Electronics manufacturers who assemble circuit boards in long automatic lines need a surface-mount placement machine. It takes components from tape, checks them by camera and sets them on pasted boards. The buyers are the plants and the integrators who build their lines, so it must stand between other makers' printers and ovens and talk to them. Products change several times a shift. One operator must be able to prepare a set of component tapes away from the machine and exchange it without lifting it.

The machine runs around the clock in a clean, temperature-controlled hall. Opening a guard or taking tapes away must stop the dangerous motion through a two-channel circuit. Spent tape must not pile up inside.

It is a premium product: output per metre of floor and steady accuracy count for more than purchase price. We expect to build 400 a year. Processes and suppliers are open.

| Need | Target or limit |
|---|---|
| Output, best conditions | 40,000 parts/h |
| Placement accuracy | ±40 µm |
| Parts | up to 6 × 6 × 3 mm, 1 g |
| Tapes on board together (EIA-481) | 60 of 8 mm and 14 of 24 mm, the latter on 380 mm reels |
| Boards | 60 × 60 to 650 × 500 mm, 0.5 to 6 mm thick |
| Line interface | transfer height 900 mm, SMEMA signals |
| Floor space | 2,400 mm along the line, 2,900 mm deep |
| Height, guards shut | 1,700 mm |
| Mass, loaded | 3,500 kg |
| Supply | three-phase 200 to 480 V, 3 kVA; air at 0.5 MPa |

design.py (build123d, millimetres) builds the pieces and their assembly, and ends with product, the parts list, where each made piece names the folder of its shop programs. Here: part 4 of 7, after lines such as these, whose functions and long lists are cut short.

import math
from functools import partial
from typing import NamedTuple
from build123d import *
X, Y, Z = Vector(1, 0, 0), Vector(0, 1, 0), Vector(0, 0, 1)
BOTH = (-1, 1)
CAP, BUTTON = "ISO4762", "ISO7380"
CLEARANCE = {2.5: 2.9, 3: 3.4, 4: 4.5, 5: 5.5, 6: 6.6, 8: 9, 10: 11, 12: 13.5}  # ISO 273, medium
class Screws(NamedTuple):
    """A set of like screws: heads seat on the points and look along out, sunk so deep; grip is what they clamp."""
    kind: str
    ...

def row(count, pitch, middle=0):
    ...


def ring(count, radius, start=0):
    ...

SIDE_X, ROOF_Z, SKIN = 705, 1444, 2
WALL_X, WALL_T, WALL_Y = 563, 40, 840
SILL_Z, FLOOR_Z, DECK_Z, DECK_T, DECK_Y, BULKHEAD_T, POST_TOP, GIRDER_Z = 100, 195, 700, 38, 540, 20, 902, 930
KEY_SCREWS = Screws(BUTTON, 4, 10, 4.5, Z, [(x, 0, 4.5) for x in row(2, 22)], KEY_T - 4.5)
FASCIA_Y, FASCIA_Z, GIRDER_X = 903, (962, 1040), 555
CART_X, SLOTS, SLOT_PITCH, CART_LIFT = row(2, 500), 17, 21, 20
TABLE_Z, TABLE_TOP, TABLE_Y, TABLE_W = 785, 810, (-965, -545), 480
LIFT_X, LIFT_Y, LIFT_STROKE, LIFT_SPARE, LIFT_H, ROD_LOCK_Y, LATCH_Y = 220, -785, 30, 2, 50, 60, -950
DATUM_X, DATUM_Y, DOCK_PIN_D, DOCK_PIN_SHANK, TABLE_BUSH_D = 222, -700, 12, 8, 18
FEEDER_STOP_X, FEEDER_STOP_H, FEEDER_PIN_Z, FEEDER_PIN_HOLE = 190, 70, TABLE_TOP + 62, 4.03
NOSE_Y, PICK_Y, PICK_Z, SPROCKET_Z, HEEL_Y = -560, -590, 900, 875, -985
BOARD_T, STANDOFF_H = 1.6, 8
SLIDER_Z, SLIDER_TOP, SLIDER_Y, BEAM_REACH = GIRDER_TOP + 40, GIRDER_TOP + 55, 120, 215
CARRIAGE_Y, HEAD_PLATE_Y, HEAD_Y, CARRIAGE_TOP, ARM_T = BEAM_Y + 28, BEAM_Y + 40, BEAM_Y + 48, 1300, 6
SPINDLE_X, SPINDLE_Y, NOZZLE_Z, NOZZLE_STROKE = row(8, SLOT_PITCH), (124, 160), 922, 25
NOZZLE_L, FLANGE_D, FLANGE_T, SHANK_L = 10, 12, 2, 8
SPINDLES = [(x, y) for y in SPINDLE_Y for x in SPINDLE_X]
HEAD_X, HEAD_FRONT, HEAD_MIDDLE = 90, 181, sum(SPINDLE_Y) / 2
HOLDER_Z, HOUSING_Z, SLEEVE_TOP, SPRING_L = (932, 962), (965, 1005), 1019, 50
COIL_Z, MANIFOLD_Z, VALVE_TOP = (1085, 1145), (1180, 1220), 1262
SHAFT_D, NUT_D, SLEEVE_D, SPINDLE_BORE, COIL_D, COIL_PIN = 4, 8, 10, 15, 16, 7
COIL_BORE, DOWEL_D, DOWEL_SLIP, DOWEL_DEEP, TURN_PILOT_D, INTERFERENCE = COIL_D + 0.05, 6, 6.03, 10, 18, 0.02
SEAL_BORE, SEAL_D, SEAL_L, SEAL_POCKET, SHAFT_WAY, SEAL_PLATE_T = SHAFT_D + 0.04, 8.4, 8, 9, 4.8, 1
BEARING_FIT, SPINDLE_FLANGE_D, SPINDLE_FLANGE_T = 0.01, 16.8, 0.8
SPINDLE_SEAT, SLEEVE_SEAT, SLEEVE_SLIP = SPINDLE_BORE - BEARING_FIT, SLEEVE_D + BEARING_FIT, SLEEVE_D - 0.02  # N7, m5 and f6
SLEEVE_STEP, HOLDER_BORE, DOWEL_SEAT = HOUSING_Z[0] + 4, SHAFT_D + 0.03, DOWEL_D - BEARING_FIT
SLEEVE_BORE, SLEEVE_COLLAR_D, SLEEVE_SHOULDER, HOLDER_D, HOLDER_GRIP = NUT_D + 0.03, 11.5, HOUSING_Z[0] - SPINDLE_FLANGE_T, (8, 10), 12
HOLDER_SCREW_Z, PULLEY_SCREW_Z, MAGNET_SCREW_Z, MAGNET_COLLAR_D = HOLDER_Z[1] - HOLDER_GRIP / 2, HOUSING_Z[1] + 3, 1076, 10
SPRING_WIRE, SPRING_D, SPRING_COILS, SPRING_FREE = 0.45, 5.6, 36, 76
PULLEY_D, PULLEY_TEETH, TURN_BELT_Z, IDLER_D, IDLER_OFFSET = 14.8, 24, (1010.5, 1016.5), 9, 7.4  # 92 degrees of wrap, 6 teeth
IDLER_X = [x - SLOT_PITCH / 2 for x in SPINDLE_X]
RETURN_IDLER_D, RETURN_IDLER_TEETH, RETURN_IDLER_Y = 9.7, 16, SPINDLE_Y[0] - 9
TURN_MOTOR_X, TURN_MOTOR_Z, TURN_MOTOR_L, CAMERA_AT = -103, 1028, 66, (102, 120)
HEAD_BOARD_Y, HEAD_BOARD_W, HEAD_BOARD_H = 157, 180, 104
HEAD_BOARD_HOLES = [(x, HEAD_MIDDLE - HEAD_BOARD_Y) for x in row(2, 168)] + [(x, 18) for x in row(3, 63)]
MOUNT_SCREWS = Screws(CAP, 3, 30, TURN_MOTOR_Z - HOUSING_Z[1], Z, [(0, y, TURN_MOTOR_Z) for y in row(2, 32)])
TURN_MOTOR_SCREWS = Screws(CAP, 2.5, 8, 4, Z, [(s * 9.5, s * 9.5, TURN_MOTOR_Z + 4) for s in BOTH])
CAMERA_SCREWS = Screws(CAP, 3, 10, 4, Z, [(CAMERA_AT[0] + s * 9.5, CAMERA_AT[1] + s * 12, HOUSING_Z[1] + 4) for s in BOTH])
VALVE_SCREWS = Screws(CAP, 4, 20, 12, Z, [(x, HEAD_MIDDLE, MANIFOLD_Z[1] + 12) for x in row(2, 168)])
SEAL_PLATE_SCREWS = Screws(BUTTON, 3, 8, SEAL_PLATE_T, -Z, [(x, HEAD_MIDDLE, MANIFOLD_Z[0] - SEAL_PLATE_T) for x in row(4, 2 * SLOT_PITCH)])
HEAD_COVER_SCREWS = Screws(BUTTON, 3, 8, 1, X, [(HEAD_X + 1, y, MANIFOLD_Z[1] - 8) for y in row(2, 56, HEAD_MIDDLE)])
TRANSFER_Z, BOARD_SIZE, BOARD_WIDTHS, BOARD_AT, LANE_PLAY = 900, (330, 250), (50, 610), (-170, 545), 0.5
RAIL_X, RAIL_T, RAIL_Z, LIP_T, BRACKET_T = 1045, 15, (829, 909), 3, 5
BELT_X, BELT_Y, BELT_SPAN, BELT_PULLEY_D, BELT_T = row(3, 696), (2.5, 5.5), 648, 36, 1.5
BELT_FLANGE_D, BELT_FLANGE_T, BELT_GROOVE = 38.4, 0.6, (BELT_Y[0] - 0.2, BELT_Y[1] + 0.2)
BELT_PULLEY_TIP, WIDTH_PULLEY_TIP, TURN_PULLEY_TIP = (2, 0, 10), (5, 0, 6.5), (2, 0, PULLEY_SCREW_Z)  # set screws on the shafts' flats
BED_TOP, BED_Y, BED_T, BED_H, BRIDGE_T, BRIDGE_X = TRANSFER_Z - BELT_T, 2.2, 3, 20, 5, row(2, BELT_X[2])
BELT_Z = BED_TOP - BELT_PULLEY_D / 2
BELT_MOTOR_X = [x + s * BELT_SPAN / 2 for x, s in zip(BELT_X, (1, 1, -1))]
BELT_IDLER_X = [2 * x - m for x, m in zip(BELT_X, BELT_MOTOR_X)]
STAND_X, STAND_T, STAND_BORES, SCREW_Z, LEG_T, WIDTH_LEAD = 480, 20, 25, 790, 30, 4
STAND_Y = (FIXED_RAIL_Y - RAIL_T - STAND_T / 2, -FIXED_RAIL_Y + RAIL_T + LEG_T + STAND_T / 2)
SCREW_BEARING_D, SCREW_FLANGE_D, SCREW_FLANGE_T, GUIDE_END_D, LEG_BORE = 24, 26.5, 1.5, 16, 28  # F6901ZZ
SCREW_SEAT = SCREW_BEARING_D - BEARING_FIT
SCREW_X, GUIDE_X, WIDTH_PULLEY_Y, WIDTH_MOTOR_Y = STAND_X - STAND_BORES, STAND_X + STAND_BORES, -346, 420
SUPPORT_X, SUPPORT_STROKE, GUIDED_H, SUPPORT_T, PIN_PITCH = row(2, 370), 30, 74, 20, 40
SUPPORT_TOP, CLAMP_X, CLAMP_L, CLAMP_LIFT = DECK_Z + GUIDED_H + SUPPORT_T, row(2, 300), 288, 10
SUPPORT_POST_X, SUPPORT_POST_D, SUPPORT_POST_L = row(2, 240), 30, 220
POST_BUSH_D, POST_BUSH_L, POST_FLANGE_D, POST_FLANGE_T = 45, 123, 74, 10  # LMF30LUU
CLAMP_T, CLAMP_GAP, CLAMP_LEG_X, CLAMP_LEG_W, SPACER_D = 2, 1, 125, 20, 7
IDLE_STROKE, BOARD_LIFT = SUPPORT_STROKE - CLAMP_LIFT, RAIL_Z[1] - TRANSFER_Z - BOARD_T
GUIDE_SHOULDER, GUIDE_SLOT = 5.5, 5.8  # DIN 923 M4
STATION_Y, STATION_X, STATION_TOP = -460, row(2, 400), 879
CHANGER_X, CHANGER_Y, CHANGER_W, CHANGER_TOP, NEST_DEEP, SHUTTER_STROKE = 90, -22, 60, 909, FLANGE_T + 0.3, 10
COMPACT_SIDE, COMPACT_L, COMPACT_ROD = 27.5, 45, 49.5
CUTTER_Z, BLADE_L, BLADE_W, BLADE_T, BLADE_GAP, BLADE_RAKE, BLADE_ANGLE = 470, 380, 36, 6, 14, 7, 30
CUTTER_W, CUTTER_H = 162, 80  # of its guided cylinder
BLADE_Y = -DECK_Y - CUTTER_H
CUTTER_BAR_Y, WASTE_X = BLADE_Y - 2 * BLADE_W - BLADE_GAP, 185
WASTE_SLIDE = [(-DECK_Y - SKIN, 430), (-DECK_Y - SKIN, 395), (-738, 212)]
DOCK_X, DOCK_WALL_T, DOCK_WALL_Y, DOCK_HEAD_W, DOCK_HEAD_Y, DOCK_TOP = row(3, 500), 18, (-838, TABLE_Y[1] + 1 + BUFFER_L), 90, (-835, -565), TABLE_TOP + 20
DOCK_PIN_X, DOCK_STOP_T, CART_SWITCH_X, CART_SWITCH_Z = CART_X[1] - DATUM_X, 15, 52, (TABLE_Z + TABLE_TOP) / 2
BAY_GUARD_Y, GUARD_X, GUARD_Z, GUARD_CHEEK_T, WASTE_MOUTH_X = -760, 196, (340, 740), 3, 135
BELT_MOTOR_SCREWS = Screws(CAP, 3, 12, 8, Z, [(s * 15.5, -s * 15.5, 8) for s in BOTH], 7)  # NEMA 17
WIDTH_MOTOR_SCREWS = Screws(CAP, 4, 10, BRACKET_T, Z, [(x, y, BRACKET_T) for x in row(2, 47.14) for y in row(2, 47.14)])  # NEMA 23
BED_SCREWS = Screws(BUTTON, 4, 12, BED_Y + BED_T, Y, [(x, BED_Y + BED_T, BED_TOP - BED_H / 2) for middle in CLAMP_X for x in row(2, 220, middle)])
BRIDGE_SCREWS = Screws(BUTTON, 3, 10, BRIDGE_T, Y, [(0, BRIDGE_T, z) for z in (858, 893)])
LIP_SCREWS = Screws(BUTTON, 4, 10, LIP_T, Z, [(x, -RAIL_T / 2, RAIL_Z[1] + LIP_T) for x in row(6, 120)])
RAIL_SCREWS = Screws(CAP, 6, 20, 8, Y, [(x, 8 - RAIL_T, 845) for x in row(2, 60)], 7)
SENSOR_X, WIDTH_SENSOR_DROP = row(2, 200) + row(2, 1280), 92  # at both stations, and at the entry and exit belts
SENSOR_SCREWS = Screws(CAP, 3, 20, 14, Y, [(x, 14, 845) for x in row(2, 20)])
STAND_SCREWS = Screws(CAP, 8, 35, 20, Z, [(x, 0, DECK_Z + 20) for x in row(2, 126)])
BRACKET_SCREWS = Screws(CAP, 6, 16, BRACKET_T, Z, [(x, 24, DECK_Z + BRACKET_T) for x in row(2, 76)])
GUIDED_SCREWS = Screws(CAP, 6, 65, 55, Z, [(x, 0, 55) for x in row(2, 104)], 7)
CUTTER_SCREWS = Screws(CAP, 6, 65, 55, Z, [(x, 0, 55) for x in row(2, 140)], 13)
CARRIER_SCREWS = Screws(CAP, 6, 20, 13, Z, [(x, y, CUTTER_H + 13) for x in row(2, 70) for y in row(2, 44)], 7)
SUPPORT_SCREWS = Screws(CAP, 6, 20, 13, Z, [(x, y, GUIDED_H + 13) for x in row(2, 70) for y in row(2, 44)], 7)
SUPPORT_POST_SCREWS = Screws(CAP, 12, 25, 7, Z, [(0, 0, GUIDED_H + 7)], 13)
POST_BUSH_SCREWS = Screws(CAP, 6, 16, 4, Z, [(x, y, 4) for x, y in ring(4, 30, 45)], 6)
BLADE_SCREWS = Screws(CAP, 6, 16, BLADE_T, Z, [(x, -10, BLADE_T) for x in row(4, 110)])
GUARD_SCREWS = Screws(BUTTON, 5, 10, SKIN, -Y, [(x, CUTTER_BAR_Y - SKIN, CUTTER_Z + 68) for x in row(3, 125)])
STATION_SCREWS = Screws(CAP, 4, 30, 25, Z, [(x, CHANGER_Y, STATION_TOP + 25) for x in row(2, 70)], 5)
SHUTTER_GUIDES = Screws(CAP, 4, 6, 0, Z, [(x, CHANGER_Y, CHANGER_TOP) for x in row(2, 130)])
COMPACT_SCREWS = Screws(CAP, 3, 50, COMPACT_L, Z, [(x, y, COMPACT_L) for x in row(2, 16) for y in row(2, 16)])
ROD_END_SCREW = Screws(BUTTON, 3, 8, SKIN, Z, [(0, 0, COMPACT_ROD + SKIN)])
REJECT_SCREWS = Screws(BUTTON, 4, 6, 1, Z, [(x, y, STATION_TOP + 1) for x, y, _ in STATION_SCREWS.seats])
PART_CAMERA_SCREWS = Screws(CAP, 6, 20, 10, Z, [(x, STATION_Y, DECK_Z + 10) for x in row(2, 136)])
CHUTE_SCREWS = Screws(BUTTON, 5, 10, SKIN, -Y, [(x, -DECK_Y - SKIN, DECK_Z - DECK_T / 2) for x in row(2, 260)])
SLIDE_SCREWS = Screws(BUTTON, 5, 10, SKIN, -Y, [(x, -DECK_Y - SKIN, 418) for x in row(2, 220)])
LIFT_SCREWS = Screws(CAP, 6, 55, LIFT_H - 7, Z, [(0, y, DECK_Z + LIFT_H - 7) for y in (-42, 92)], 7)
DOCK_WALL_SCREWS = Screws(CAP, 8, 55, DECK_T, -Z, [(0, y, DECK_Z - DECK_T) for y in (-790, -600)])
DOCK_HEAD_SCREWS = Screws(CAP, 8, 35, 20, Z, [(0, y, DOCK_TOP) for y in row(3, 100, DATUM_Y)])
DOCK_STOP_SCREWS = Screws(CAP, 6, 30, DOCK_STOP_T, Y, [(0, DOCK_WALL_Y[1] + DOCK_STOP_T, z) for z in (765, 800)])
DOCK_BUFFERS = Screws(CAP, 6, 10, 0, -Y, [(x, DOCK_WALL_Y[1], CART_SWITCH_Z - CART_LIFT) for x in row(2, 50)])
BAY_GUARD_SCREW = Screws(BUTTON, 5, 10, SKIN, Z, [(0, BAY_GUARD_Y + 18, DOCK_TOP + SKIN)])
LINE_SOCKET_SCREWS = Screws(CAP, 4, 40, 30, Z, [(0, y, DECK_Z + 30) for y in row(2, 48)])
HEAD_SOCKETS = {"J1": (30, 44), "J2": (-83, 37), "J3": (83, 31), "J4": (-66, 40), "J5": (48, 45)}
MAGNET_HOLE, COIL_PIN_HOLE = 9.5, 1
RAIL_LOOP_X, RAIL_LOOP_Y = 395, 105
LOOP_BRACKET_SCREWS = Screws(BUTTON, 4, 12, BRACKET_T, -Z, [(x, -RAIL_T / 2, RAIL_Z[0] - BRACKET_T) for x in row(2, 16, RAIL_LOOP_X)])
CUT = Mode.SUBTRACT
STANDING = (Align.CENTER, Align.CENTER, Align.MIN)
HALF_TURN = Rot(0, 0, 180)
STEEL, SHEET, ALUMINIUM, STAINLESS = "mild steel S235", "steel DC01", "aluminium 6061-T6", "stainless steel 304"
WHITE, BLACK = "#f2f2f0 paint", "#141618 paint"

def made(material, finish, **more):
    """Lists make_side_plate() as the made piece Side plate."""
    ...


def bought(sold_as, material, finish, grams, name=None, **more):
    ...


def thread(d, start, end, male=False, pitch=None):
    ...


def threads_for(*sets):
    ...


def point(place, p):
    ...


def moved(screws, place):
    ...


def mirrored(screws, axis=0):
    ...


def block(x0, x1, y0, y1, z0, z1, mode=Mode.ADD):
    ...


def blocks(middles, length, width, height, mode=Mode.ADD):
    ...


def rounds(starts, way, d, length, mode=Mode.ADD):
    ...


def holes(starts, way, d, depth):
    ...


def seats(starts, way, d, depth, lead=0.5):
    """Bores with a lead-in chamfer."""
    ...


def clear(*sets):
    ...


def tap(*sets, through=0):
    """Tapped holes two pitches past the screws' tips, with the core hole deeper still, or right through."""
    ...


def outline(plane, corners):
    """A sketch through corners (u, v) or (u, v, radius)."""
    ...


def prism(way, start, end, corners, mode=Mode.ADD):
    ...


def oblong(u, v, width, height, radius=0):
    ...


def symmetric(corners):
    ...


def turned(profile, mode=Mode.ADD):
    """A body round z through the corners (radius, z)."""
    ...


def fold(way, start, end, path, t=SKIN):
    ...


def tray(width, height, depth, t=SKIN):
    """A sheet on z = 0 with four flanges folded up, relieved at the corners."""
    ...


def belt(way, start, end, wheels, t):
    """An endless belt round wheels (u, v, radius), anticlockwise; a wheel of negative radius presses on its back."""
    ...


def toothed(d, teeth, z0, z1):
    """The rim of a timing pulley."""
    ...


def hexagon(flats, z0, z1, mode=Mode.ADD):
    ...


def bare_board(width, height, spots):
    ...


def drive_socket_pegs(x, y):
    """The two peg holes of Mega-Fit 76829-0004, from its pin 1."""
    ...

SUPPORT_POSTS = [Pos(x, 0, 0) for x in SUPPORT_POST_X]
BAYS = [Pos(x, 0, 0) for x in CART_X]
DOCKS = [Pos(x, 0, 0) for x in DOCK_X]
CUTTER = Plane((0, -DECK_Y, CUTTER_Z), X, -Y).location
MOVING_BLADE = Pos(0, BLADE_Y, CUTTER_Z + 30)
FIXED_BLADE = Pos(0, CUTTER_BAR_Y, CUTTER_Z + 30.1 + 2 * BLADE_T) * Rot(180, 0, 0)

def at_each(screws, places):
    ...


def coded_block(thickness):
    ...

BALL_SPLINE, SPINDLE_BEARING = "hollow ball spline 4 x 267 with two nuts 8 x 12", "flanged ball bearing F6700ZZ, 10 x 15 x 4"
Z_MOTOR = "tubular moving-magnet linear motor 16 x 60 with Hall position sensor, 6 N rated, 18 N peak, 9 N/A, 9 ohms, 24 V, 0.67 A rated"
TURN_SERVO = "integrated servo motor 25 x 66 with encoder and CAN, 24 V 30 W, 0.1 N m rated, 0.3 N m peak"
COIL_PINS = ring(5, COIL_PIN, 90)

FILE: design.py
@made(STAINLESS, "stainless steel")
def make_seal_plate():
    with BuildPart() as plate:
        prism(Z, MANIFOLD_Z[0] - SEAL_PLATE_T, MANIFOLD_Z[0], oblong(0, HEAD_MIDDLE, 166, 54, 3))
        holes([(x, y, MANIFOLD_Z[0]) for x, y in SPINDLES], -Z, SHAFT_D + 1.5, SEAL_PLATE_T)
        clear(SEAL_PLATE_SCREWS)
    return plate.part


@bought("valve bank of 16 pairs of vacuum and blow-off valves with its regulator, face gasket, pressure sensors and CAN, 24 V 10 W", "PBT", "#d8d5c8 plastic", 520)
def make_valve_bank():
    with BuildPart() as bank:
        block(-HEAD_X, HEAD_X, HEAD_Y + 4, HEAD_FRONT - 4, MANIFOLD_Z[1], MANIFOLD_Z[1] + 12)
        blocks([(x, y, VALVE_TOP - 17) for x, y in SPINDLES], 10, 24, 26)
        blocks([(0, HEAD_MIDDLE, VALVE_TOP - 15)], 150, 16, 30)
        holes([(x, y, MANIFOLD_Z[1]) for x, y in SPINDLES], Z, 2.5, 10)
        clear(VALVE_SCREWS)
    return bank.part


@made("aluminium 5052-H32", "black anodised aluminium")
def make_head_cover():
    side, front = HEAD_X + 1, BEAM_REACH - 2
    with BuildPart() as cover:
        fold(Z, MANIFOLD_Z[1] - 16, CARRIAGE_TOP - 10, [(side, HEAD_Y + 3), (side, front), (-side, front), (-side, HEAD_Y + 3)], 1)
        blocks([(x, front, 1255) for x in row(11, 14)], 5, 4, 44, CUT)
        clear(HEAD_COVER_SCREWS, mirrored(HEAD_COVER_SCREWS))
    return cover.part


def ball_row(radius, width, top):
    """Where the balls stand out of the inner ring into the outer ring's raceway"""
    return [(radius + rise, top - width / 2 + z) for rise, z in ((0, -0.8), (0.6, -0.4), (0.6, 0.4), (0, 0.8))]


def outer_ring(bore, outside, width, flange_d, top):
    """Of a flanged bearing whose flange lies on z = 0 and reaches to top."""
    inner = bore / 2 + 0.3 * (outside - bore) / 2 + 0.05
    with BuildPart() as race:
        turned([(inner + 0.4, top), (inner, top - 0.4), *ball_row(inner, width, top)[::-1], (inner, top - width), (outside / 2, top - width), (outside / 2, 0),
                (flange_d / 2, 0), (flange_d / 2, top)])
    return race.part


def inner_ring(bore, outside, width, top):
    outer = bore / 2 + 0.3 * (outside - bore) / 2
    with BuildPart() as race:
        turned([(bore / 2, top), (bore / 2, top - width), (outer, top - width), *ball_row(outer, width, top), (outer, top)])
    return race.part


@bought(SPINDLE_BEARING, "bearing steel", "ground steel", 1)
def make_spindle_outer_ring():
    return outer_ring(SLEEVE_D, SPINDLE_BORE, 4, SPINDLE_FLANGE_D, SPINDLE_FLANGE_T)


@bought(SPINDLE_BEARING, "bearing steel", "ground steel", 1)
def make_spindle_inner_ring():
    return inner_ring(SLEEVE_D, SPINDLE_BORE, 4, SPINDLE_FLANGE_T)


@made("stainless steel 303", "stainless steel")
def make_spindle_sleeve():
    """The lower bearing is pressed on; the upper one slides on, and the wave washer under the pulley preloads both."""
    seat, slip, bore, collar = SLEEVE_SEAT / 2, SLEEVE_SLIP / 2, SLEEVE_BORE / 2, SLEEVE_COLLAR_D / 2
    with BuildPart() as sleeve:
        turned([(bore, HOLDER_Z[1]), (collar, HOLDER_Z[1]), (collar, SLEEVE_SHOULDER), (seat, SLEEVE_SHOULDER), (seat, SLEEVE_STEP), (slip, SLEEVE_STEP + 1),
                (slip, SLEEVE_TOP - 0.3), (slip - 0.3, SLEEVE_TOP), (bore, SLEEVE_TOP)])
    return sleeve.part


@bought("wave washer 10.1 x 11.6, free height 1.2", "spring steel", "blackened steel", 0.1)
def make_spindle_wave_washer():
    with BuildPart() as washer:
        turned([(5.05, 0), (5.8, 0), (5.8, 0.7), (5.05, 0.7)])
    return washer.part


def turn_pulley(bore):
    toothed(PULLEY_D, PULLEY_TEETH, TURN_BELT_Z[0] - 0.5, TURN_BELT_Z[1] + 0.5)
    rounds([(0, 0, TURN_BELT_Z[0] - 1.2), (0, 0, TURN_BELT_Z[1] + 0.5)], Z, PULLEY_D + 1.6, 0.7)
    rounds([(0, 0, HOUSING_Z[1] + 1.5)], Z, 11.6, SLEEVE_TOP - HOUSING_Z[1] - 2)
    rounds([(0, 0, HOUSING_Z[1] + 1.5)], Z, PULLEY_D, 3)
    holes([(0, 0, HOUSING_Z[1])], Z, bore, 20)


@bought("timing pulley GT2, 24 teeth, 6 mm belt, bore 10, hub tapped M2", "aluminium", "aluminium", 2,
        threads=[thread(2, (0, PULLEY_D / 2, PULLEY_SCREW_Z), (0, SLEEVE_D / 2, PULLEY_SCREW_Z))])
def make_spindle_pulley():
    with BuildPart() as pulley:
        turn_pulley(SLEEVE_D)
        holes([(0, 0, PULLEY_SCREW_Z)], Y, 2, PULLEY_D)
    return pulley.part


@bought("timing pulley GT2, 24 teeth, 6 mm belt, bore 5, hub tapped M2", "aluminium", "aluminium", 4,
        threads=[thread(2, *[(r, 0, PULLEY_SCREW_Z) for r in (PULLEY_D / 2, 2.5)])])
def make_turn_motor_pulley():
    with BuildPart() as pulley:
        turn_pulley(5)
        holes([(0, 0, PULLEY_SCREW_Z)], X, 2, PULLEY_D)
    return pulley.part


@bought("timing belt GT2, 6 mm wide, endless", "rubber", "black rubber", 4)
def make_turn_belt():
    y, r = SPINDLE_Y[0], PULLEY_D / 2
    wheels = sorted([(x, y, r) for x in (TURN_MOTOR_X, *SPINDLE_X)] + [(x, y + IDLER_OFFSET, -IDLER_D / 2 - 0.8) for x in IDLER_X], reverse=True)
    with BuildPart() as loop:
        belt(Z, *TURN_BELT_Z, [*wheels, (0, RETURN_IDLER_Y, RETURN_IDLER_D / 2)], 0.8)
    return loop.part


@bought("idler roller 9 with ball bearing on an eccentric M3 stud", "steel", "steel", 5, threads=[thread(3, (0, 0, 0), (0, 0, -6), male=True)])
def make_turn_idler():
    with BuildPart() as idler:
        turned([(0, -6), (1.5, -6), (1.5, 0), (3, 0), (3, 5), (IDLER_D / 2, 5), (IDLER_D / 2, 12), (3, 12), (3, 14), (0, 14)])
        hexagon(2.5, 12, 14, CUT)
    return idler.part


@bought("toothed idler GT2, 16 teeth, with ball bearing on an eccentric M3 stud", "steel", "steel", 5, threads=[thread(3, (0, 0, 0), (0, 0, -6), male=True)])
def make_return_idler():
    """It holds the belt's return strand off the teeth of the spindles' pulleys."""
    with BuildPart() as idler:
        toothed(RETURN_IDLER_D, RETURN_IDLER_TEETH, 5, 12)
        turned([(0, -6), (1.5, -6), (1.5, 0), (3, 0), (3, 14), (0, 14)])
        hexagon(2.5, 12, 14, CUT)
    return idler.part


@made(ALUMINIUM, "black anodised aluminium")
def make_turn_motor_mount():
    with BuildPart() as mount:
        block(-13, 13, -20.5, 20.5, HOUSING_Z[1], TURN_MOTOR_Z)
        block(-13, 13, -12, 12, HOUSING_Z[1], TURN_MOTOR_Z - 5, CUT)
        seats([(0, 0, TURN_MOTOR_Z)], -Z, TURN_PILOT_D, 5)
        clear(MOUNT_SCREWS)
        tap(TURN_MOTOR_SCREWS, through=5)
    return mount.part


@bought(TURN_SERVO, "steel", "black paint", 167)
def make_turn_motor():
    with BuildPart() as motor:
        prism(Z, TURN_MOTOR_Z, TURN_MOTOR_Z + 4, oblong(0, 0, 25, 25, 1))
        prism(Z, TURN_MOTOR_Z + 4, TURN_MOTOR_Z + TURN_MOTOR_L, oblong(0, 0, 25, 25, 3))
        holes(TURN_MOTOR_SCREWS.seats, Z, 7.5, TURN_MOTOR_L)
        rounds([(0, 0, TURN_MOTOR_Z)], -Z, TURN_PILOT_D - 0.04, 2)
        holes([(0, 0, TURN_MOTOR_Z - 2)], Z, 5.06, 40)
        clear(TURN_MOTOR_SCREWS)
    return motor.part


@bought(TURN_SERVO, "steel", "steel", 8)
def make_turn_motor_shaft():
    with BuildPart() as shaft:
        rounds([(0, 0, HOUSING_Z[1] + 2)], Z, 5, 56)
        block(2, 3, -2, 2, HOUSING_Z[1], SLEEVE_TOP, CUT)
    return shaft.part


@bought(BALL_SPLINE, "bearing steel", "ground steel", 19)
def make_spline_shaft():
    with BuildPart() as shaft:
        turned([(1, HOLDER_Z[1] - HOLDER_GRIP), (SHAFT_D / 2, HOLDER_Z[1] - HOLDER_GRIP), (SHAFT_D / 2, MANIFOLD_Z[1] - 3), (1, MANIFOLD_Z[1] - 3)])
        blocks([(s * SHAFT_D / 2, 0, 1004) for s in BOTH], 0.8, 1, 88, CUT)  # ball tracks
    return shaft.part


@bought(BALL_SPLINE, "bearing steel", "ground steel", 3)
def make_spline_nut():
    with BuildPart() as nut:
        turned([(SHAFT_D / 2 + 0.03, 0), (NUT_D / 2, 0), (NUT_D / 2, 12), (SHAFT_D / 2 + 0.03, 12)])
        blocks([(s * SHAFT_D / 2, 0, 6) for s in BOTH], 0.7, 0.92, 12)  # ball rows
    return nut.part


@made("stainless steel 303", "stainless steel")
def make_nozzle_holder():
    r, (nose, neck), (tip, top) = HOLDER_BORE / 2, (d / 2 for d in HOLDER_D), HOLDER_Z
    with BuildPart() as holder:
        turned([(r, tip), (nose, tip), (nose, top - HOLDER_GRIP - 2), (neck, top - HOLDER_GRIP), (neck, top), (r + 0.3, top), (r, top - 0.3)])
        holes([(0, 0, HOLDER_SCREW_Z)], Y, 2, neck)
    return holder.part


@bought("nozzle filter cartridge 4 x 7 with an O-ring and a ring magnet of 2 N", "steel", "steel", 0.4)
def make_nozzle_filter():
    with BuildPart() as cartridge:
        rounds([(0, 0, HOLDER_Z[0] + SHANK_L)], Z, HOLDER_BORE + INTERFERENCE, 7)
        holes([(0, 0, HOLDER_Z[0] + SHANK_L)], Z, 1.8, 7)
    return cartridge.part


def nozzle(tip, bore):
    neck, shank, top = NOZZLE_L - FLANGE_T, SHAFT_D / 2 - 0.01, NOZZLE_L + SHANK_L
    with BuildPart() as body:
        turned([(bore / 2, 0), (tip / 2, 0), (2, neck), (FLANGE_D / 2, neck), (FLANGE_D / 2, NOZZLE_L), (shank, NOZZLE_L), (shank, top - 0.4), (1.6, top), (0.9, top), (0.9, neck)])
    return body.part


@bought("chip nozzle, steel with a ceramic tip 1.2 / 0.6", "steel", "blackened steel", 2)
def make_nozzle():
    return nozzle(1.2, 0.6)


@bought("nozzle for parts to 5 g, steel, tip 4 / 3", "steel", "blackened steel", 2)
def make_large_nozzle():
    return nozzle(4, 3)


@made(STAINLESS, "stainless steel")
def make_return_spring():
    with BuildPart() as spring:
        turned([(SPRING_D / 2 - SPRING_WIRE, 0), (SPRING_D / 2, 0), (SPRING_D / 2, SPRING_L), (SPRING_D / 2 - SPRING_WIRE, SPRING_L)])
    return spring.part


@bought(Z_MOTOR, "steel", "steel", 34, threads=[thread(2, (0, MAGNET_COLLAR_D / 2, MAGNET_SCREW_Z), (0, SHAFT_D / 2, MAGNET_SCREW_Z))])
def make_lift_magnet():
    skirt, seat, bore, pocket = SLEEVE_TOP + NOZZLE_STROKE, SLEEVE_TOP + SPRING_L, SHAFT_D / 2 + 0.02, SPRING_D / 2 + 0.25
    collar = [(MAGNET_COLLAR_D / 2, seat + 3), (MAGNET_COLLAR_D / 2, MAGNET_SCREW_Z + 4), (4, MAGNET_SCREW_Z + 4)]
    with BuildPart() as mover:
        turned([(pocket, skirt), (3.8, skirt), (3.8, seat), *collar, (4, 1170), (bore, 1170), (bore, seat), (pocket, seat)])
        holes([(0, 0, MAGNET_SCREW_Z)], Y, 2, MAGNET_COLLAR_D)
    return mover.part


@bought(Z_MOTOR, "copper", "copper", 60)
def make_lift_coil():
    with BuildPart() as coil:
        turned([(4.3, COIL_Z[0]), (COIL_D / 2, COIL_Z[0]), (COIL_D / 2, COIL_Z[1]), (4.3, COIL_Z[1])])
        blocks([(x, y, COIL_Z[1] + 5.5) for x, y in COIL_PINS], 0.6, 0.6, 11)
    return coil.part


@bought("board camera with lens and ring light, power over Ethernet, 3 W", "aluminium", "black paint", 140)
def make_board_camera():
    with BuildPart() as camera:
        prism(Z, HOUSING_Z[1], HOUSING_Z[1] + 4, oblong(*CAMERA_AT, 26, 31, 2))
        rounds([(*CAMERA_AT, 945)], Z, 18, 60)
        rounds([(*CAMERA_AT, HOUSING_Z[1])], Z, 22, 40)
        holes([(*CAMERA_AT, 945)], Z, 12, 3)
        clear(CAMERA_SCREWS)
    return camera.part


@made("FR4", "green plastic")
def make_head_board():
    with BuildPart() as board:
        bare_board(HEAD_BOARD_W, HEAD_BOARD_H, HEAD_BOARD_HOLES)
        holes([(x, y - HEAD_BOARD_Y, 0) for x, y in SPINDLES], Z, MAGNET_HOLE, BOARD_T)
        holes([(x + u, y + v - HEAD_BOARD_Y, 0) for x, y in SPINDLES for u, v in COIL_PINS], Z, COIL_PIN_HOLE, BOARD_T)
        drive_socket_pegs(*HEAD_SOCKETS["J5"])
    return board.part


# ---- Conveyor; a rail's inner face lies on y = 0
BELT_MOTORS = [Plane((x, -RAIL_T, BELT_Z), Z, Y).location for x in BELT_MOTOR_X]
BELT_IDLERS = Screws(CAP, 6, 10, 0, Y, [(x, 0, BELT_Z) for x in BELT_IDLER_X])
WIDTH_MOTOR = Plane((0, 0, SCREW_Z), X, -Y).location
BELT_STEPPER, WIDTH_STEPPER = "stepper motor NEMA 17 x 40, D shaft 5, 0.42 N m, 1.2 A", "stepper motor NEMA 23 x 56, D shaft 8, 1.2 N m, 2 A"
BELT_IDLER, LEAD_SCREW = "flanged idler pulley 36 for a 3 mm belt with ball bearing on an eccentric M6 stud", "lead screw Tr16 x 4 with machined ends and a bronze nut 28 x 35"
SCREW_BEARING, GUIDED_CYLINDER = "flanged ball bearing F6901ZZ, 12 x 24 x 6", "air cylinder 40 x 30, guided in ball bushes"
PLATE_CYLINDER, COMPACT_CYLINDER = "plate air cylinder, oval piston equal to 50, stroke 30, with a spring-applied rod lock of 1000 N", "compact air cylinder 12 x 10, inside thread M3"
BEDS, BRIDGES, CLAMPS = ([Pos(x, 0, 0) for x in spots] for spots in (BELT_X, BRIDGE_X, CLAMP_X))
SHUTTER_CYLINDER = Plane((-CHANGER_X, CHANGER_Y, (STATION_TOP + CHANGER_TOP) / 2), Y, -X).location
BETWEEN_STANDS = (STAND_Y[0] + STAND_T / 2, STAND_Y[1] - STAND_T / 2)
WIDTH_SENSOR = Pos(0, -STAND_T / 2, -WIDTH_SENSOR_DROP) * HALF_TURN


@made(ALUMINIUM, "#77797a aluminium")
def make_conveyor_rail():
    with BuildPart() as rail:
        block(-RAIL_X, RAIL_X, -RAIL_T, 0, *RAIL_Z)
        holes([motor.position for motor in BELT_MOTORS], Y, 22.2, RAIL_T)
        holes([point(motor, BELT_PULLEY_TIP) for motor in BELT_MOTORS], Z, CLEARANCE[3], RAIL_Z[1] - BELT_Z)  # for the pulleys' set screws and their key
        clear(at_each(BELT_MOTOR_SCREWS, BELT_MOTORS), at_each(RAIL_SCREWS, [Pos(s * STAND_X, 0, 0) for s in BOTH]))
        tap(BELT_IDLERS, through=RAIL_T)
        tap(at_each(BED_SCREWS, BEDS), at_each(BRIDGE_SCREWS, BRIDGES))
        tap(LIP_SCREWS, LOOP_BRACKET_SCREWS, at_each(SENSOR_SCREWS, [Pos(x, 0, 0) for x in SENSOR_X]))
    return rail.part


@made("acetal (POM)", "black plastic")
def make_belt_bed():
    with BuildPart() as bed:
        blocks([(0, BED_Y + BED_T / 2, BED_TOP - BED_H / 2)], BELT_SPAN - 60, BED_T, BED_H)
        clear(BED_SCREWS)
    return bed.part


@bought("hardened spacer 7 x 4.3 x 2.2", "steel", "blackened steel", 0.4)
def make_bed_spacer():
    with BuildPart() as spacer:
        turned([(2.15, 0), (SPACER_D / 2, 0), (SPACER_D / 2, BED_Y), (2.15, BED_Y)])
    return spacer.part


@made(STAINLESS, "stainless steel")
def make_belt_bridge():
    """Carries a short board from one belt to the next."""
    with BuildPart() as bridge:
        prism(Y, 0, BRIDGE_T, symmetric([(9, 851), (9, BED_TOP), (5, TRANSFER_Z - 0.3)]))
        holes([(s * (BRIDGE_X[1] - BELT_SPAN / 2), 0, BELT_Z) for s in BOTH], Y, BELT_PULLEY_D + 5, BRIDGE_T)
        clear(BRIDGE_SCREWS)
    return bridge.part


@made(STAINLESS, "stainless steel")
def make_clamp_bar():
    """It slides on the spacers between rail and belt bed, and lifts a board, 0.3 to 8 thick, off the running belt and against the lip."""
    top, foot, (inner, outer) = TRANSFER_Z - CLAMP_GAP, SUPPORT_TOP + IDLE_STROKE, row(2, CLAMP_LEG_W, CLAMP_LEG_X)
    with BuildPart() as bar:
        prism(Y, 0, CLAMP_T, symmetric([(inner, top - 32, 4), (inner, foot, 4), (outer, foot, 4), (CLAMP_L / 2, top - 32, 4), (CLAMP_L / 2, top, 8)]))
        for x, _, z in BED_SCREWS.seats[:2]:
            prism(Y, 0, CLAMP_T, oblong(x - CLAMP_X[0], z - CLAMP_LIFT / 2 - 0.5, SPACER_D + 0.3, CLAMP_LIFT + SPACER_D + 1, 2), CUT)
    return bar.part


@bought("shoulder screw DIN 923 M4 x 2", "steel", "steel", 2, threads=[thread(4, (0, 0, 0), (0, 0, -6), male=True)])
def make_shutter_guide():
    r, shoulder = GUIDE_SHOULDER / 2, SKIN + 0.15
    with BuildPart() as screw:
        turned([(0, -6), (2, -6), (2, 0), (r, 0), (r, shoulder), (4.25, shoulder), (4.25, shoulder + 2.4), (0, shoulder + 2.4)])
        blocks([(0, 0, shoulder + 2.4)], 1.2, 9, 2.4, CUT)
    return screw.part


@made(STAINLESS, "stainless steel")
def make_clamp_lip():
    with BuildPart() as lip:
        prism(Z, RAIL_Z[1], RAIL_Z[1] + LIP_T, symmetric([(380, -RAIL_T, 1), (380, 0, 1), (365, 3)]))
        clear(LIP_SCREWS)
    return lip.part


@made(STAINLESS, "stainless steel")
def make_loop_bracket():
    with BuildPart() as bracket:
        prism(Z, RAIL_Z[0] - BRACKET_T, RAIL_Z[0], oblong(RAIL_LOOP_X, -RAIL_LOOP_Y / 2 - 6, 28, RAIL_LOOP_Y + 12, 3))
        clear(LOOP_BRACKET_SCREWS)
    return bracket.part


def stepper(side, length, pilot, shaft, screws):
    with BuildPart() as motor:
        prism(Z, -length, 0, oblong(0, 0, side, side, 3))
        rounds([(0, 0, 0)], Z, pilot, 2)
        holes([(0, 0, 2)], -Z, shaft + 0.06, length - 4)
        tap(screws)
    return motor.part


def stepper_shaft(d, length):
    with BuildPart() as shaft:
        rounds([(0, 0, -30)], Z, d, length + 30)
        block(d / 2 - 0.5, d, -d, d, 4, length, CUT)
    return shaft.part


@bought(BELT_STEPPER, "steel", "black paint", 273, threads=threads_for(BELT_MOTOR_SCREWS))
def make_belt_motor():
    return stepper(42, 40, 22, 5, BELT_MOTOR_SCREWS)


@bought(BELT_STEPPER, "steel", "steel", 7)
def make_belt_motor_shaft():
    return stepper_shaft(5, 21)


def belt_flanges(rail_face):
    rounds([(0, 0, rail_face + BELT_GROOVE[0] - BELT_FLANGE_T), (0, 0, rail_face + BELT_GROOVE[1])], Z, BELT_FLANGE_D, BELT_FLANGE_T)


@bought("flanged timing pulley 3 mm pitch, 38 teeth, 3 mm belt, bore 5, hub tapped M3", "aluminium", "aluminium", 16,
        threads=[thread(3, *[(r, 0, BELT_PULLEY_TIP[2]) for r in (7, 2.5)])])
def make_belt_pulley():
    with BuildPart() as pulley:
        toothed(BELT_PULLEY_D, 38, *[RAIL_T + y for y in BELT_GROOVE])
        belt_flanges(RAIL_T)
        rounds([(0, 0, 6)], Z, 14, RAIL_T - 4)
        holes([(0, 0, 0)], Z, 5, 30)
        holes([(0, 0, BELT_PULLEY_TIP[2])], X, 3, 7)
    return pulley.part


@bought(BELT_IDLER, "steel", "steel", 8, threads=[thread(6, (0, 0, 0), (0, 0, -10), male=True)])
def make_belt_idler_stud():
    with BuildPart() as stud:
        turned([(0, -10), (3, -10), (3, 0), (6, 0), (6, 0.45), (4, 0.45), (4, 6.35), (6, 6.35), (6, 8.3), (0, 8.3)])
        hexagon(4, 4.8, 8.3, CUT)
    return stud.part


@bought(BELT_IDLER, "aluminium", "aluminium", 14)
def make_belt_idler():
    with BuildPart() as idler:
        rounds([(0, 0, 0.5)], Z, BELT_PULLEY_D, BELT_GROOVE[1] - 0.5)
        belt_flanges(0)
        holes([(0, 0, 0)], Z, 8.06, 10)
    return idler.part


@bought("antistatic urethane timing belt 3 x 1410, endless", "rubber", "#2f6b45 rubber", 8)
def make_conveyor_belt():
    with BuildPart() as loop:
        belt(Y, *BELT_Y, [(x, BELT_Z, BELT_PULLEY_D / 2) for x in row(2, BELT_SPAN)], BELT_T)
    return loop.part


def sensor_case():
    with BuildPart() as sensor:
        block(-15, 15, 0, 14, 836, 857)
        holes([(0, 11, 857)], -Z, 5, 1)
        clear(SENSOR_SCREWS)
    return sensor.part


bought("reflective board sensor, 24 V, PNP", "PBT", "black plastic", 20, "Board sensor")(sensor_case)
bought("inductive home switch, 4 mm range, 24 V, PNP", "PBT", "black plastic", 20, "Width sensor")(sensor_case)


@bought("line socket box for SMEMA (IPC-SMEMA-9851), 14-pin round socket", "PA6", "black plastic", 60)
def make_line_socket():
    with BuildPart() as box:
        prism(Z, DECK_Z, DECK_Z + 30, oblong(0, 0, 36, 60, 3))
        rounds([(0, 0, DECK_Z + 30)], Z, 27, 10)
        holes([(0, 0, DECK_Z + 30)], Z, 22, 10)
        clear(LINE_SOCKET_SCREWS)
    return box.part


@made(ALUMINIUM, "aluminium")
def make_conveyor_stand():
    with BuildPart() as stand:
        prism(Y, -STAND_T / 2, STAND_T / 2, symmetric([(75, DECK_Z), (75, DECK_Z + 20), (46, DECK_Z + 20, 9), (46, 858, 5)]))
        seats([(-STAND_BORES, STAND_T / 2, SCREW_Z)], -Y, SCREW_SEAT, STAND_T, 0.3)
        seats([(STAND_BORES, STAND_T / 2, SCREW_Z)], -Y, GUIDE_END_D, STAND_T, 0.3)
        clear(STAND_SCREWS)
        tap(moved(RAIL_SCREWS, Pos(0, RAIL_T + STAND_T / 2, 0)), through=STAND_T)
        tap(moved(SENSOR_SCREWS, WIDTH_SENSOR))
    return stand.part


@made(ALUMINIUM, "aluminium")
def make_rail_leg():
    with BuildPart() as leg:
        prism(Y, -RAIL_T - LEG_T, -RAIL_T, symmetric([(48, SCREW_Z - 24, 10), (48, 858, 5)]))
        seats([(s * STAND_BORES, -RAIL_T, SCREW_Z) for s in BOTH], -Y, LEG_BORE, LEG_T)
        tap(RAIL_SCREWS)
    return leg.part


@bought("hardened guide shaft 20 with ends stepped to 16", "steel", "chrome", 1720)
def make_guide_shaft():
    with BuildPart() as shaft:
        rounds([(0, BETWEEN_STANDS[0], SCREW_Z)], Y, 20, BETWEEN_STANDS[1] - BETWEEN_STANDS[0])
        rounds([(0, STAND_Y[0] - 8, SCREW_Z)], Y, GUIDE_END_D + 2 * INTERFERENCE, STAND_Y[1] - STAND_Y[0] + 16)
    return shaft.part


@bought("linear ball bush KH2030, 20 x 28 x 30", "steel", "steel", 33)
def make_guide_bush():
    with BuildPart() as bush:
        turned([(10.03, 0), (LEG_BORE / 2, 0), (LEG_BORE / 2, LEG_T), (10.03, LEG_T)])
    return bush.part


@bought("clamp collar 20 x 40 x 12, two halves", "steel", "blackened steel", 85)
def make_width_stop_collar():
    with BuildPart() as collar:
        turned([(10, 0), (20, 0), (20, 12), (10, 12)])
    return collar.part


@bought(LEAD_SCREW, "steel", "steel", 980)
def make_width_screw():
    with BuildPart() as screw:
        rounds([(0, BETWEEN_STANDS[0] + SCREW_FLANGE_T, SCREW_Z)], Y, 16, BETWEEN_STANDS[1] - BETWEEN_STANDS[0] - 2 * SCREW_FLANGE_T)
        rounds([(0, WIDTH_PULLEY_Y - 14, SCREW_Z)], Y, 12, 392 - WIDTH_PULLEY_Y + 14)
        block(5, 7, WIDTH_PULLEY_Y - 14, WIDTH_PULLEY_Y, SCREW_Z - 6, SCREW_Z + 6, CUT)
    return screw.part


@bought(SCREW_BEARING, "bearing steel", "ground steel", 7)
def make_screw_outer_ring():
    return outer_ring(12, SCREW_BEARING_D, 6, SCREW_FLANGE_D, SCREW_FLANGE_T)


@bought(SCREW_BEARING, "bearing steel", "ground steel", 4)
def make_screw_inner_ring():
    return inner_ring(12, SCREW_BEARING_D, 6, SCREW_FLANGE_T)


@bought(LEAD_SCREW, "bronze", "bronze", 160)
def make_width_nut():
    with BuildPart() as nut:
        rounds([(0, 0, LEG_T - 2)], -Z, LEG_BORE - 0.04, 35)
        holes([(0, 0, LEG_T - 2)], -Z, 16.1, 35)
    return nut.part


@bought("timing pulley 5 mm pitch, 23 teeth, 9 mm belt, bore 12, tapped M4", "aluminium", "aluminium", 32,
        threads=[thread(4, *[(r, 0, WIDTH_PULLEY_TIP[2]) for r in (BELT_PULLEY_D / 2, 6)])])
def make_width_pulley():
    with BuildPart() as pulley:
        toothed(BELT_PULLEY_D, 23, 1, 12)
        rounds([(0, 0, 0), (0, 0, 12)], Z, BELT_PULLEY_D + 5, 1)
        holes([(0, 0, 0)], Z, 12, 13)
        holes([(0, 0, WIDTH_PULLEY_TIP[2])], X, 4, BELT_PULLEY_D)
    return pulley.part


@bought("timing belt 5 mm pitch, 9 x 1935, endless", "rubber", "black rubber", 60)
def make_width_belt():
    with BuildPart() as loop:
        belt(Y, WIDTH_PULLEY_Y - 11, WIDTH_PULLEY_Y - 2, [(s * SCREW_X, SCREW_Z, BELT_PULLEY_D / 2) for s in BOTH], 1.6)
    return loop.part


COUPLING_TIPS = [(3.5, 0, 14), (6, 0, 35)]


@bought("bellows coupling 12 to 8 for set screws", "aluminium", "aluminium", 35, threads=[thread(4, (13, 0, z), (x, 0, z)) for x, _, z in COUPLING_TIPS])
def make_width_coupling():
    with BuildPart() as coupling:
        turned([(4, 9), (13, 9), (13, 20), (11, 21), (11, 28), (13, 29), (13, 41), (6, 41), (6, 25), (4, 25)])
        holes([(0, 0, z) for _, _, z in COUPLING_TIPS], X, 4, 13)
    return coupling.part


@bought(WIDTH_STEPPER, "steel", "black paint", 680, threads=threads_for(WIDTH_MOTOR_SCREWS))
def make_width_motor():
    return stepper(56, 56, 38, 8, WIDTH_MOTOR_SCREWS)


@bought(WIDTH_STEPPER, "steel", "steel", 20)
def make_width_motor_shaft():
    return stepper_shaft(8, 22)


@made(STEEL, "zinc steel")
def make_width_motor_bracket():
    with BuildPart() as bracket:
        fold(X, -48, 48, [(-BRACKET_T, SCREW_Z + 34), (-BRACKET_T, DECK_Z), (36, DECK_Z)], BRACKET_T)
        holes([(0, 0, SCREW_Z)], -Y, 38.4, BRACKET_T)
        clear(BRACKET_SCREWS, moved(WIDTH_MOTOR_SCREWS, WIDTH_MOTOR))
    return bracket.part


@bought(GUIDED_CYLINDER, "aluminium", "aluminium", 1050)
def make_guided_cylinder():
    with BuildPart() as barrel:
        prism(Z, 0, 62, oblong(0, 0, 122, 60, 4))
        holes([(0, 0, 8)], Z, 40, SUPPORT_STROKE + 10)
        holes([(x, 0, 4) for x in row(2, 64)] + [(0, 0, 8)], Z, 16.06, 60)
        clear(GUIDED_SCREWS)
    return barrel.part


@bought(GUIDED_CYLINDER, "steel", "steel", 620, threads=threads_for(SUPPORT_SCREWS))
def make_guided_piston():
    with BuildPart() as piston:
        prism(Z, GUIDED_H - 11, GUIDED_H, oblong(0, 0, 88, 58, 4))
        rounds([(x, 0, 8) for x in row(3, 32)], Z, 16, GUIDED_H - 19)
        rounds([(0, 0, 8)], Z, 39.9, 10)
        tap(SUPPORT_SCREWS, through=11)
    return piston.part


CUTTER_CYLINDER = "air cylinder 63 x 30, guided in ball bushes"


@bought(CUTTER_CYLINDER, "aluminium", "aluminium", 2000)
def make_cutter_cylinder():
    with BuildPart() as barrel:
        prism(Z, 0, CUTTER_H - 12, oblong(0, 0, CUTTER_W, 78, 4))
        holes([(0, 0, 8)], Z, 63, SUPPORT_STROKE + 10)
        holes([(x, 0, 4) for x in row(2, 94)] + [(0, 0, 8)], Z, 16.06, CUTTER_H - 14)
        clear(CUTTER_SCREWS)
    return barrel.part


@bought(CUTTER_CYLINDER, "steel", "steel", 850, threads=threads_for(CARRIER_SCREWS))
def make_cutter_piston():
    with BuildPart() as piston:
        prism(Z, CUTTER_H - 11, CUTTER_H, oblong(0, 0, 112, 58, 4))
        rounds([(x, 0, 8) for x in row(3, 47)], Z, 16, CUTTER_H - 19)
        rounds([(0, 0, 8)], Z, 62.9, 10)
        tap(CARRIER_SCREWS, through=11)
    return piston.part


@made(ALUMINIUM, "black anodised aluminium")
def make_support_table():
    """It reaches under the clamps' legs at the widest setting, and is notched for the board sensor's lead."""
    with BuildPart() as table:
        prism(Z, GUIDED_H, GUIDED_H + SUPPORT_T, oblong(0, 0, 350, 620, 8))
        for s in BOTH:
            prism(Z, GUIDED_H, GUIDED_H + SUPPORT_T, oblong(SENSOR_X[0] - SUPPORT_X[0], s * 310, 36, 70, 8), CUT)
        holes([(x, y, GUIDED_H) for x in row(5, 2 * PIN_PITCH) for y in row(13, PIN_PITCH)], Z, 6.1, SUPPORT_T)
        clear(SUPPORT_SCREWS, at_each(SUPPORT_POST_SCREWS, SUPPORT_POSTS))
    return table.part


@bought("hardened guide shaft 30 h6 x 220, one end tapped M12", "steel", "chrome", 1190, threads=threads_for(SUPPORT_POST_SCREWS))
def make_support_post():
    """Two of them keep a table level while it clamps a narrow board at its front edge."""
    with BuildPart() as post:
        rounds([(0, 0, GUIDED_H)], -Z, SUPPORT_POST_D, SUPPORT_POST_L)
        tap(SUPPORT_POST_SCREWS)
    return post.part


@bought("flanged linear ball bush LMF30LUU, 30 x 45 x 123, 2490 N, static moment 82 N m", "bearing steel", "ground steel", 710)
def make_support_post_bush():
    bore, body, flange, foot = SUPPORT_POST_D / 2 + 0.02, POST_BUSH_D / 2, POST_FLANGE_D / 2, POST_FLANGE_T - POST_BUSH_L
    with BuildPart() as bush:
        turned([(bore, foot), (body, foot), (body, 0), (flange, 0), (flange, POST_FLANGE_T), (bore, POST_FLANGE_T)])
        clear(POST_BUSH_SCREWS)
    return bush.part


@bought("board support pin 85 with an O-ring foot", "steel", "steel", 25)
def make_support_pin():
    top = TRANSFER_Z - CLAMP_GAP - IDLE_STROKE - SUPPORT_TOP - 0.1  # just under the clamp bars
    with BuildPart() as pin:
        turned([(0, -10), (3.03, -10), (3.03, 0), (6, 0), (6, 6), (3.5, 9), (3.5, top - 14), (1, top), (0, top)])
    return pin.part


@bought("printed circuit board 330 x 250, pasted", "FR4", "green plastic", 245, prop=True)
def make_work_board():
    with BuildPart() as board:
        prism(Z, TRANSFER_Z, TRANSFER_Z + BOARD_T, oblong(0, 0, *BOARD_SIZE, 3))
    return board.part


# ---- Stations, tape cutter and docks
@bought("part camera with a dome light, power over Ethernet, 20 W", "aluminium", "black paint", 2600)
def make_part_camera():
    with BuildPart() as camera:
        prism(Z, DECK_Z, DECK_Z + 10, oblong(0, STATION_Y, 156, 64, 5))
        prism(Z, DECK_Z + 10, 830, oblong(0, STATION_Y, 64, 64, 5))
        prism(Z, 830, 890, [(x, STATION_Y + y) for x, y in ring(8, 62, 22.5)])
        with Locations((0, STATION_Y, 845)):
            Cone(20, 52, 45, align=STANDING, mode=CUT)
        clear(PART_CAMERA_SCREWS)
    return camera.part


@made(STEEL, "zinc steel")
def make_station_bracket():
    with BuildPart() as bracket:
        fold(X, -48, 48, [(-36, STATION_TOP - BRACKET_T), (-BRACKET_T, STATION_TOP - BRACKET_T), (-BRACKET_T, DECK_Z), (36, DECK_Z)], BRACKET_T)
        clear(BRACKET_SCREWS)
        tap(STATION_SCREWS, through=BRACKET_T)
    return bracket.part


NOZZLE_NESTS = [(x, y - HEAD_MIDDLE + CHANGER_Y) for x, y in SPINDLES]


@made(ALUMINIUM, "black anodised aluminium")
def make_nozzle_changer():
    with BuildPart() as nest:
        prism(Z, STATION_TOP, CHANGER_TOP, oblong(0, CHANGER_Y, 2 * CHANGER_X, CHANGER_W))
        holes([(x, y, STATION_TOP) for x, y in NOZZLE_NESTS], Z, 7.5, CHANGER_TOP - STATION_TOP)
        holes([(x, y, CHANGER_TOP) for x, y in NOZZLE_NESTS], -Z, FLANGE_D + 0.2, NEST_DEEP)
        clear(STATION_SCREWS)
        tap(SHUTTER_GUIDES, moved(COMPACT_SCREWS, SHUTTER_CYLINDER))
    return nest.part


@made(STAINLESS, "stainless steel")
def make_changer_shutter():
    """Shut, it keeps the nozzles by their flanges while the holders pull off; open, it lets them pass."""
    tab = -CHANGER_X - COMPACT_ROD
    with BuildPart() as shutter:
        fold(Y, *row(2, CHANGER_W, CHANGER_Y), [(tab, STATION_TOP + 7), (tab, CHANGER_TOP), (CHANGER_X + SHUTTER_STROKE, CHANGER_TOP)])
        holes([(x + SHUTTER_STROKE, y, CHANGER_TOP) for x, y in NOZZLE_NESTS], Z, FLANGE_D + 1, SKIN)
        for _, y in NOZZLE_NESTS[::len(SPINDLE_X)]:
            prism(Z, CHANGER_TOP, CHANGER_TOP + SKIN, oblong(0, y, len(SPINDLE_X) * SLOT_PITCH, HOLDER_D[0] + 1, 3), CUT)
        for x, y, z in SHUTTER_GUIDES.seats:
            prism(Z, z, z + SKIN, oblong(x + SHUTTER_STROKE / 2, y, SHUTTER_STROKE + GUIDE_SLOT + 1, GUIDE_SLOT, 2), CUT)
        holes(STATION_SCREWS.seats, Z, 8.5, 10)
        clear(moved(ROD_END_SCREW, SHUTTER_CYLINDER))
    return shutter.part


@bought(COMPACT_CYLINDER, "aluminium", "aluminium", 80)
def make_shutter_cylinder():
    with BuildPart() as barrel:
        prism(Z, 0, COMPACT_L, oblong(0, 0, COMPACT_SIDE, COMPACT_SIDE, 2.5))
        holes([(0, 0, 12)], Z, 6.1, COMPACT_L)
        clear(COMPACT_SCREWS)
    return barrel.part


@bought(COMPACT_CYLINDER, "stainless steel", "stainless steel", 8, threads=threads_for(ROD_END_SCREW))
def make_shutter_rod():
    with BuildPart() as rod:
        rounds([(0, 0, 12)], Z, 6, COMPACT_ROD - 12)
        tap(ROD_END_SCREW)
    return rod.part


@made(STAINLESS, "stainless steel")
def make_reject_box():
    with BuildPart() as box:
        tray(110, 60, 22, 1)
        holes([(x, 0, 0) for x, _, _ in REJECT_SCREWS.seats], Z, CLEARANCE[4], 1)
    return box.part


@made("tool steel O1", "ground steel")
def make_cutter_blade():
    """Its edge leads in the middle, so that it shears two tapes at a time."""
    bevel = BLADE_T / math.tan(math.radians(BLADE_ANGLE))
    with BuildPart() as blade:
        prism(Z, 0, BLADE_T, [*symmetric([(BLADE_L / 2, BLADE_RAKE - BLADE_W), (BLADE_L / 2, 0)]), (0, -BLADE_W)])
        wedge = outline(Plane.YZ, [(-BLADE_W, 0), (bevel - BLADE_W, 0), (-BLADE_W, BLADE_T)])
        for edge in (Vector(s * BLADE_L / 2, BLADE_RAKE) for s in BOTH):
            extrude(wedge, amount=edge.length, dir=edge, mode=CUT)
        clear(BLADE_SCREWS)
    return blade.part


@made(ALUMINIUM, "aluminium")
def make_blade_carrier():
    with BuildPart() as carrier:
        blocks([(0, BLADE_Y - 10, CUTTER_Z)], BLADE_L, 20, 60)
        clear(moved(CARRIER_SCREWS, CUTTER))
        tap(moved(BLADE_SCREWS, MOVING_BLADE))
    return carrier.part


@made(STEEL, BLACK)
def make_cutter_bar():
    _, y, z = FIXED_BLADE.position
    with BuildPart() as bar:
        block(-WALL_X, WALL_X, y, y + 20, z, z + 50)
        tap(at_each(moved(BLADE_SCREWS, FIXED_BLADE), BAYS), at_each(GUARD_SCREWS, BAYS))
    return bar.part


@made(SHEET, BLACK)
def make_cutter_guard():
    """With its two cheeks it boxes the shear in, but for the tapes' slot at the chute."""
    with BuildPart() as guard:
        fold(X, -GUARD_X, GUARD_X, [(TABLE_Y[1] - 5, GUARD_Z[1]), (CUTTER_BAR_Y - SKIN, GUARD_Z[1]), (CUTTER_BAR_Y - SKIN, GUARD_Z[0])])
        clear(GUARD_SCREWS)
    return guard.part


@made(STEEL, BLACK)
def make_cutter_cheek():
    bar_z, under, top, short = FIXED_BLADE.position.Z, DECK_Z - DECK_T - 1, GUARD_Z[1] - SKIN - 0.5, -DECK_Y - 13
    with BuildPart() as cheek:
        prism(X, -GUARD_CHEEK_T / 2, GUARD_CHEEK_T / 2, [(CUTTER_BAR_Y, GUARD_Z[0]), (-DECK_Y, GUARD_Z[0]), (-DECK_Y, under), (short, under), (short, top), (CUTTER_BAR_Y, top, 4)])
        prism(X, -GUARD_CHEEK_T, GUARD_CHEEK_T, oblong(CUTTER_BAR_Y, bar_z + 25, 41, 51), CUT)
        prism(X, -GUARD_CHEEK_T, GUARD_CHEEK_T, oblong(-DECK_Y, CUTTER_Z, 40, 24, 8), CUT)  # for hoses and cable
    return cheek.part


@made(SHEET, BLACK)
def make_tape_chute():
    """Turns the spent tapes down behind the feeder table, and leads them between the blades."""
    back, edge = TABLE_Y[1] + 19, -DECK_Y - SKIN
    with BuildPart() as chute:
        fold(X, -178, 178, [(back, PICK_Z), (back, DECK_Z + 55), (edge, DECK_Z + 8), (edge, DECK_Z - DECK_T), (BLADE_Y - BLADE_W, CUTTER_Z + 50)])
        clear(CHUTE_SCREWS)
    return chute.part


@made(SHEET, BLACK)
def make_waste_slide():
    with BuildPart() as slide:
        fold(X, -WASTE_X, WASTE_X, WASTE_SLIDE)
        clear(SLIDE_SCREWS)
    return slide.part


WASTE_LEAN = math.atan2(WASTE_X - 1 - WASTE_MOUTH_X, WASTE_SLIDE[0][1] - WASTE_SLIDE[2][1])


@made(SHEET, BLACK)
def make_waste_cheek():
    """It leans outward, so that it runs from the slide's full width under the shear to the bin's at its foot."""
    top, knee, foot = WASTE_SLIDE
    corners = [top, (*knee, 6), foot, (foot[0], foot[1] + 38, 10), (CUTTER_BAR_Y + 2, GUARD_Z[0] - 10, 10), (CUTTER_BAR_Y + 2, top[1], 6)]
    with BuildPart() as cheek:
        prism(X, -SKIN / 2, SKIN / 2, [(y, (z - foot[1]) / math.cos(WASTE_LEAN), *radius) for y, z, *radius in corners])
    return cheek.part


def waste_cheek_place(s):
    return Pos(s * WASTE_MOUTH_X, 0, WASTE_SLIDE[2][1]) * Rot(0, s * math.degrees(WASTE_LEAN), 0) * Pos(-s * SKIN / 2, 0, 0)


@bought(PLATE_CYLINDER, "aluminium", "#55595c aluminium", 720)
def make_lift_cylinder():
    """Springs clamp its second rod whenever the air is off."""
    with BuildPart() as barrel:
        prism(Z, DECK_Z, DECK_Z + LIFT_H, oblong(0, 25, 40, 150, 4))
        prism(Z, DECK_Z + 5, DECK_Z + 15 + LIFT_STROKE, oblong(0, 0, 32, 68, 15.9), CUT)
        holes([(0, 0, DECK_Z + 20)], Z, 20.06, LIFT_H)
        holes([(0, ROD_LOCK_Y, DECK_Z + 1)], Z, 16.06, LIFT_H)
        clear(LIFT_SCREWS)
    return barrel.part


@bought(PLATE_CYLINDER, "steel", "chrome", 390)
def make_lift_piston():
    risen = DECK_Z + LIFT_STROKE - LIFT_SPARE
    with BuildPart() as piston:
        prism(Z, risen + LIFT_H, TABLE_Z, oblong(0, ROD_LOCK_Y / 2, 30, ROD_LOCK_Y + 26, 6))
        rounds([(0, 0, risen + 5)], Z, 20, LIFT_H - 5)
        rounds([(0, ROD_LOCK_Y, risen + 2)], Z, 16, LIFT_H - 2)
        prism(Z, risen + 5, risen + 15, oblong(0, 0, 31.9, 67.9, 15.85))
    return piston.part


CART_SWITCH = Plane((CART_SWITCH_X, DOCK_WALL_Y[1], CART_SWITCH_Z), X, -Y).location
HARD_ANODISED = "#2f3232 aluminium"


@made(ALUMINIUM, HARD_ANODISED)
def make_dock_wall():
    """Two of them guide a feeder table, with 1 mm of play a side."""
    with BuildPart() as wall:
        block(-DOCK_WALL_T / 2, DOCK_WALL_T / 2, *DOCK_WALL_Y, DECK_Z, TABLE_TOP)
        tap(DOCK_WALL_SCREWS, DOCK_HEAD_SCREWS, DOCK_STOP_SCREWS)
    return wall.part


@made(ALUMINIUM, HARD_ANODISED)
def make_dock_head():
    """The datum that a table is lifted against. Lift and bank together bear on it at its pins, in the middle of its length."""
    with BuildPart() as head:
        block(-DOCK_HEAD_W / 2, DOCK_HEAD_W / 2, *DOCK_HEAD_Y, TABLE_TOP, DOCK_TOP)
        seats([(s * DOCK_PIN_X, DATUM_Y, TABLE_TOP) for s in BOTH], Z, DOCK_PIN_SHANK, DOCK_TOP - TABLE_TOP)
        clear(DOCK_HEAD_SCREWS)
        tap(BAY_GUARD_SCREW)
    return head.part


@made(ALUMINIUM, "aluminium")
def make_dock_stop():
    with BuildPart() as bar:
        block(-35, CART_SWITCH_X + 18, DOCK_WALL_Y[1], DOCK_WALL_Y[1] + DOCK_STOP_T, TABLE_TOP - 60, TABLE_TOP)
        clear(DOCK_STOP_SCREWS)
        tap(DOCK_BUFFERS, moved(KEY_SCREWS, CART_SWITCH), through=DOCK_STOP_T)
    return bar.part


def dock_pin(relieved):
    """Its cone catches the table's bush from 6 mm off."""
    r, shank = DOCK_PIN_D / 2 - 0.01, (DOCK_PIN_SHANK + INTERFERENCE) / 2
    with BuildPart() as pin:
        turned([(0, -13), (1, -13), (r, -4), (r, 0), (shank, 0), (shank, 15), (shank - 0.4, 16), (0, 16)])
        for s in BOTH * relieved:
            prism(Z, -13, 0, [(s * 1.5, -r), (s * 4.5, 0), (s * 1.5, r), (s * 7, r), (s * 7, -r)], CUT)
    return pin.part


for shape, relieved in (("Round", False), ("Diamond", True)):
    bought(f"hardened taper locating pin 12, {shape.lower()}, shank 8 p6", "steel", "ground steel", 13, f"{shape} dock pin")(partial(dock_pin, relieved))


@bought("coded magnetic safety switch 34 x 18 x 10, 2 channels, 5 mm range, 24 V, with its lead", "PBT", "black plastic", 30)
def make_cart_switch():
    return coded_block(10)


@made(SHEET, BLACK)
def make_bay_guard():
    """Shuts the bays between the feeders and the fascia."""
    with BuildPart() as guard:
        fold(X, 1 - GIRDER_X, GIRDER_X - 1, [(SKIN + 1 - FASCIA_Y, FASCIA_Z[0] - 6), (BAY_GUARD_Y, FASCIA_Z[0] - 6), (BAY_GUARD_Y, DOCK_TOP), (BAY_GUARD_Y + 28, DOCK_TOP)])
        for x in CART_X:
            block(x - FEEDER_STOP_X - 3, x + FEEDER_STOP_X + 3, BAY_GUARD_Y, BAY_GUARD_Y + 28, DOCK_TOP, PICK_Z + 4, CUT)
        clear(at_each(BAY_GUARD_SCREW, DOCKS))
    return guard.part
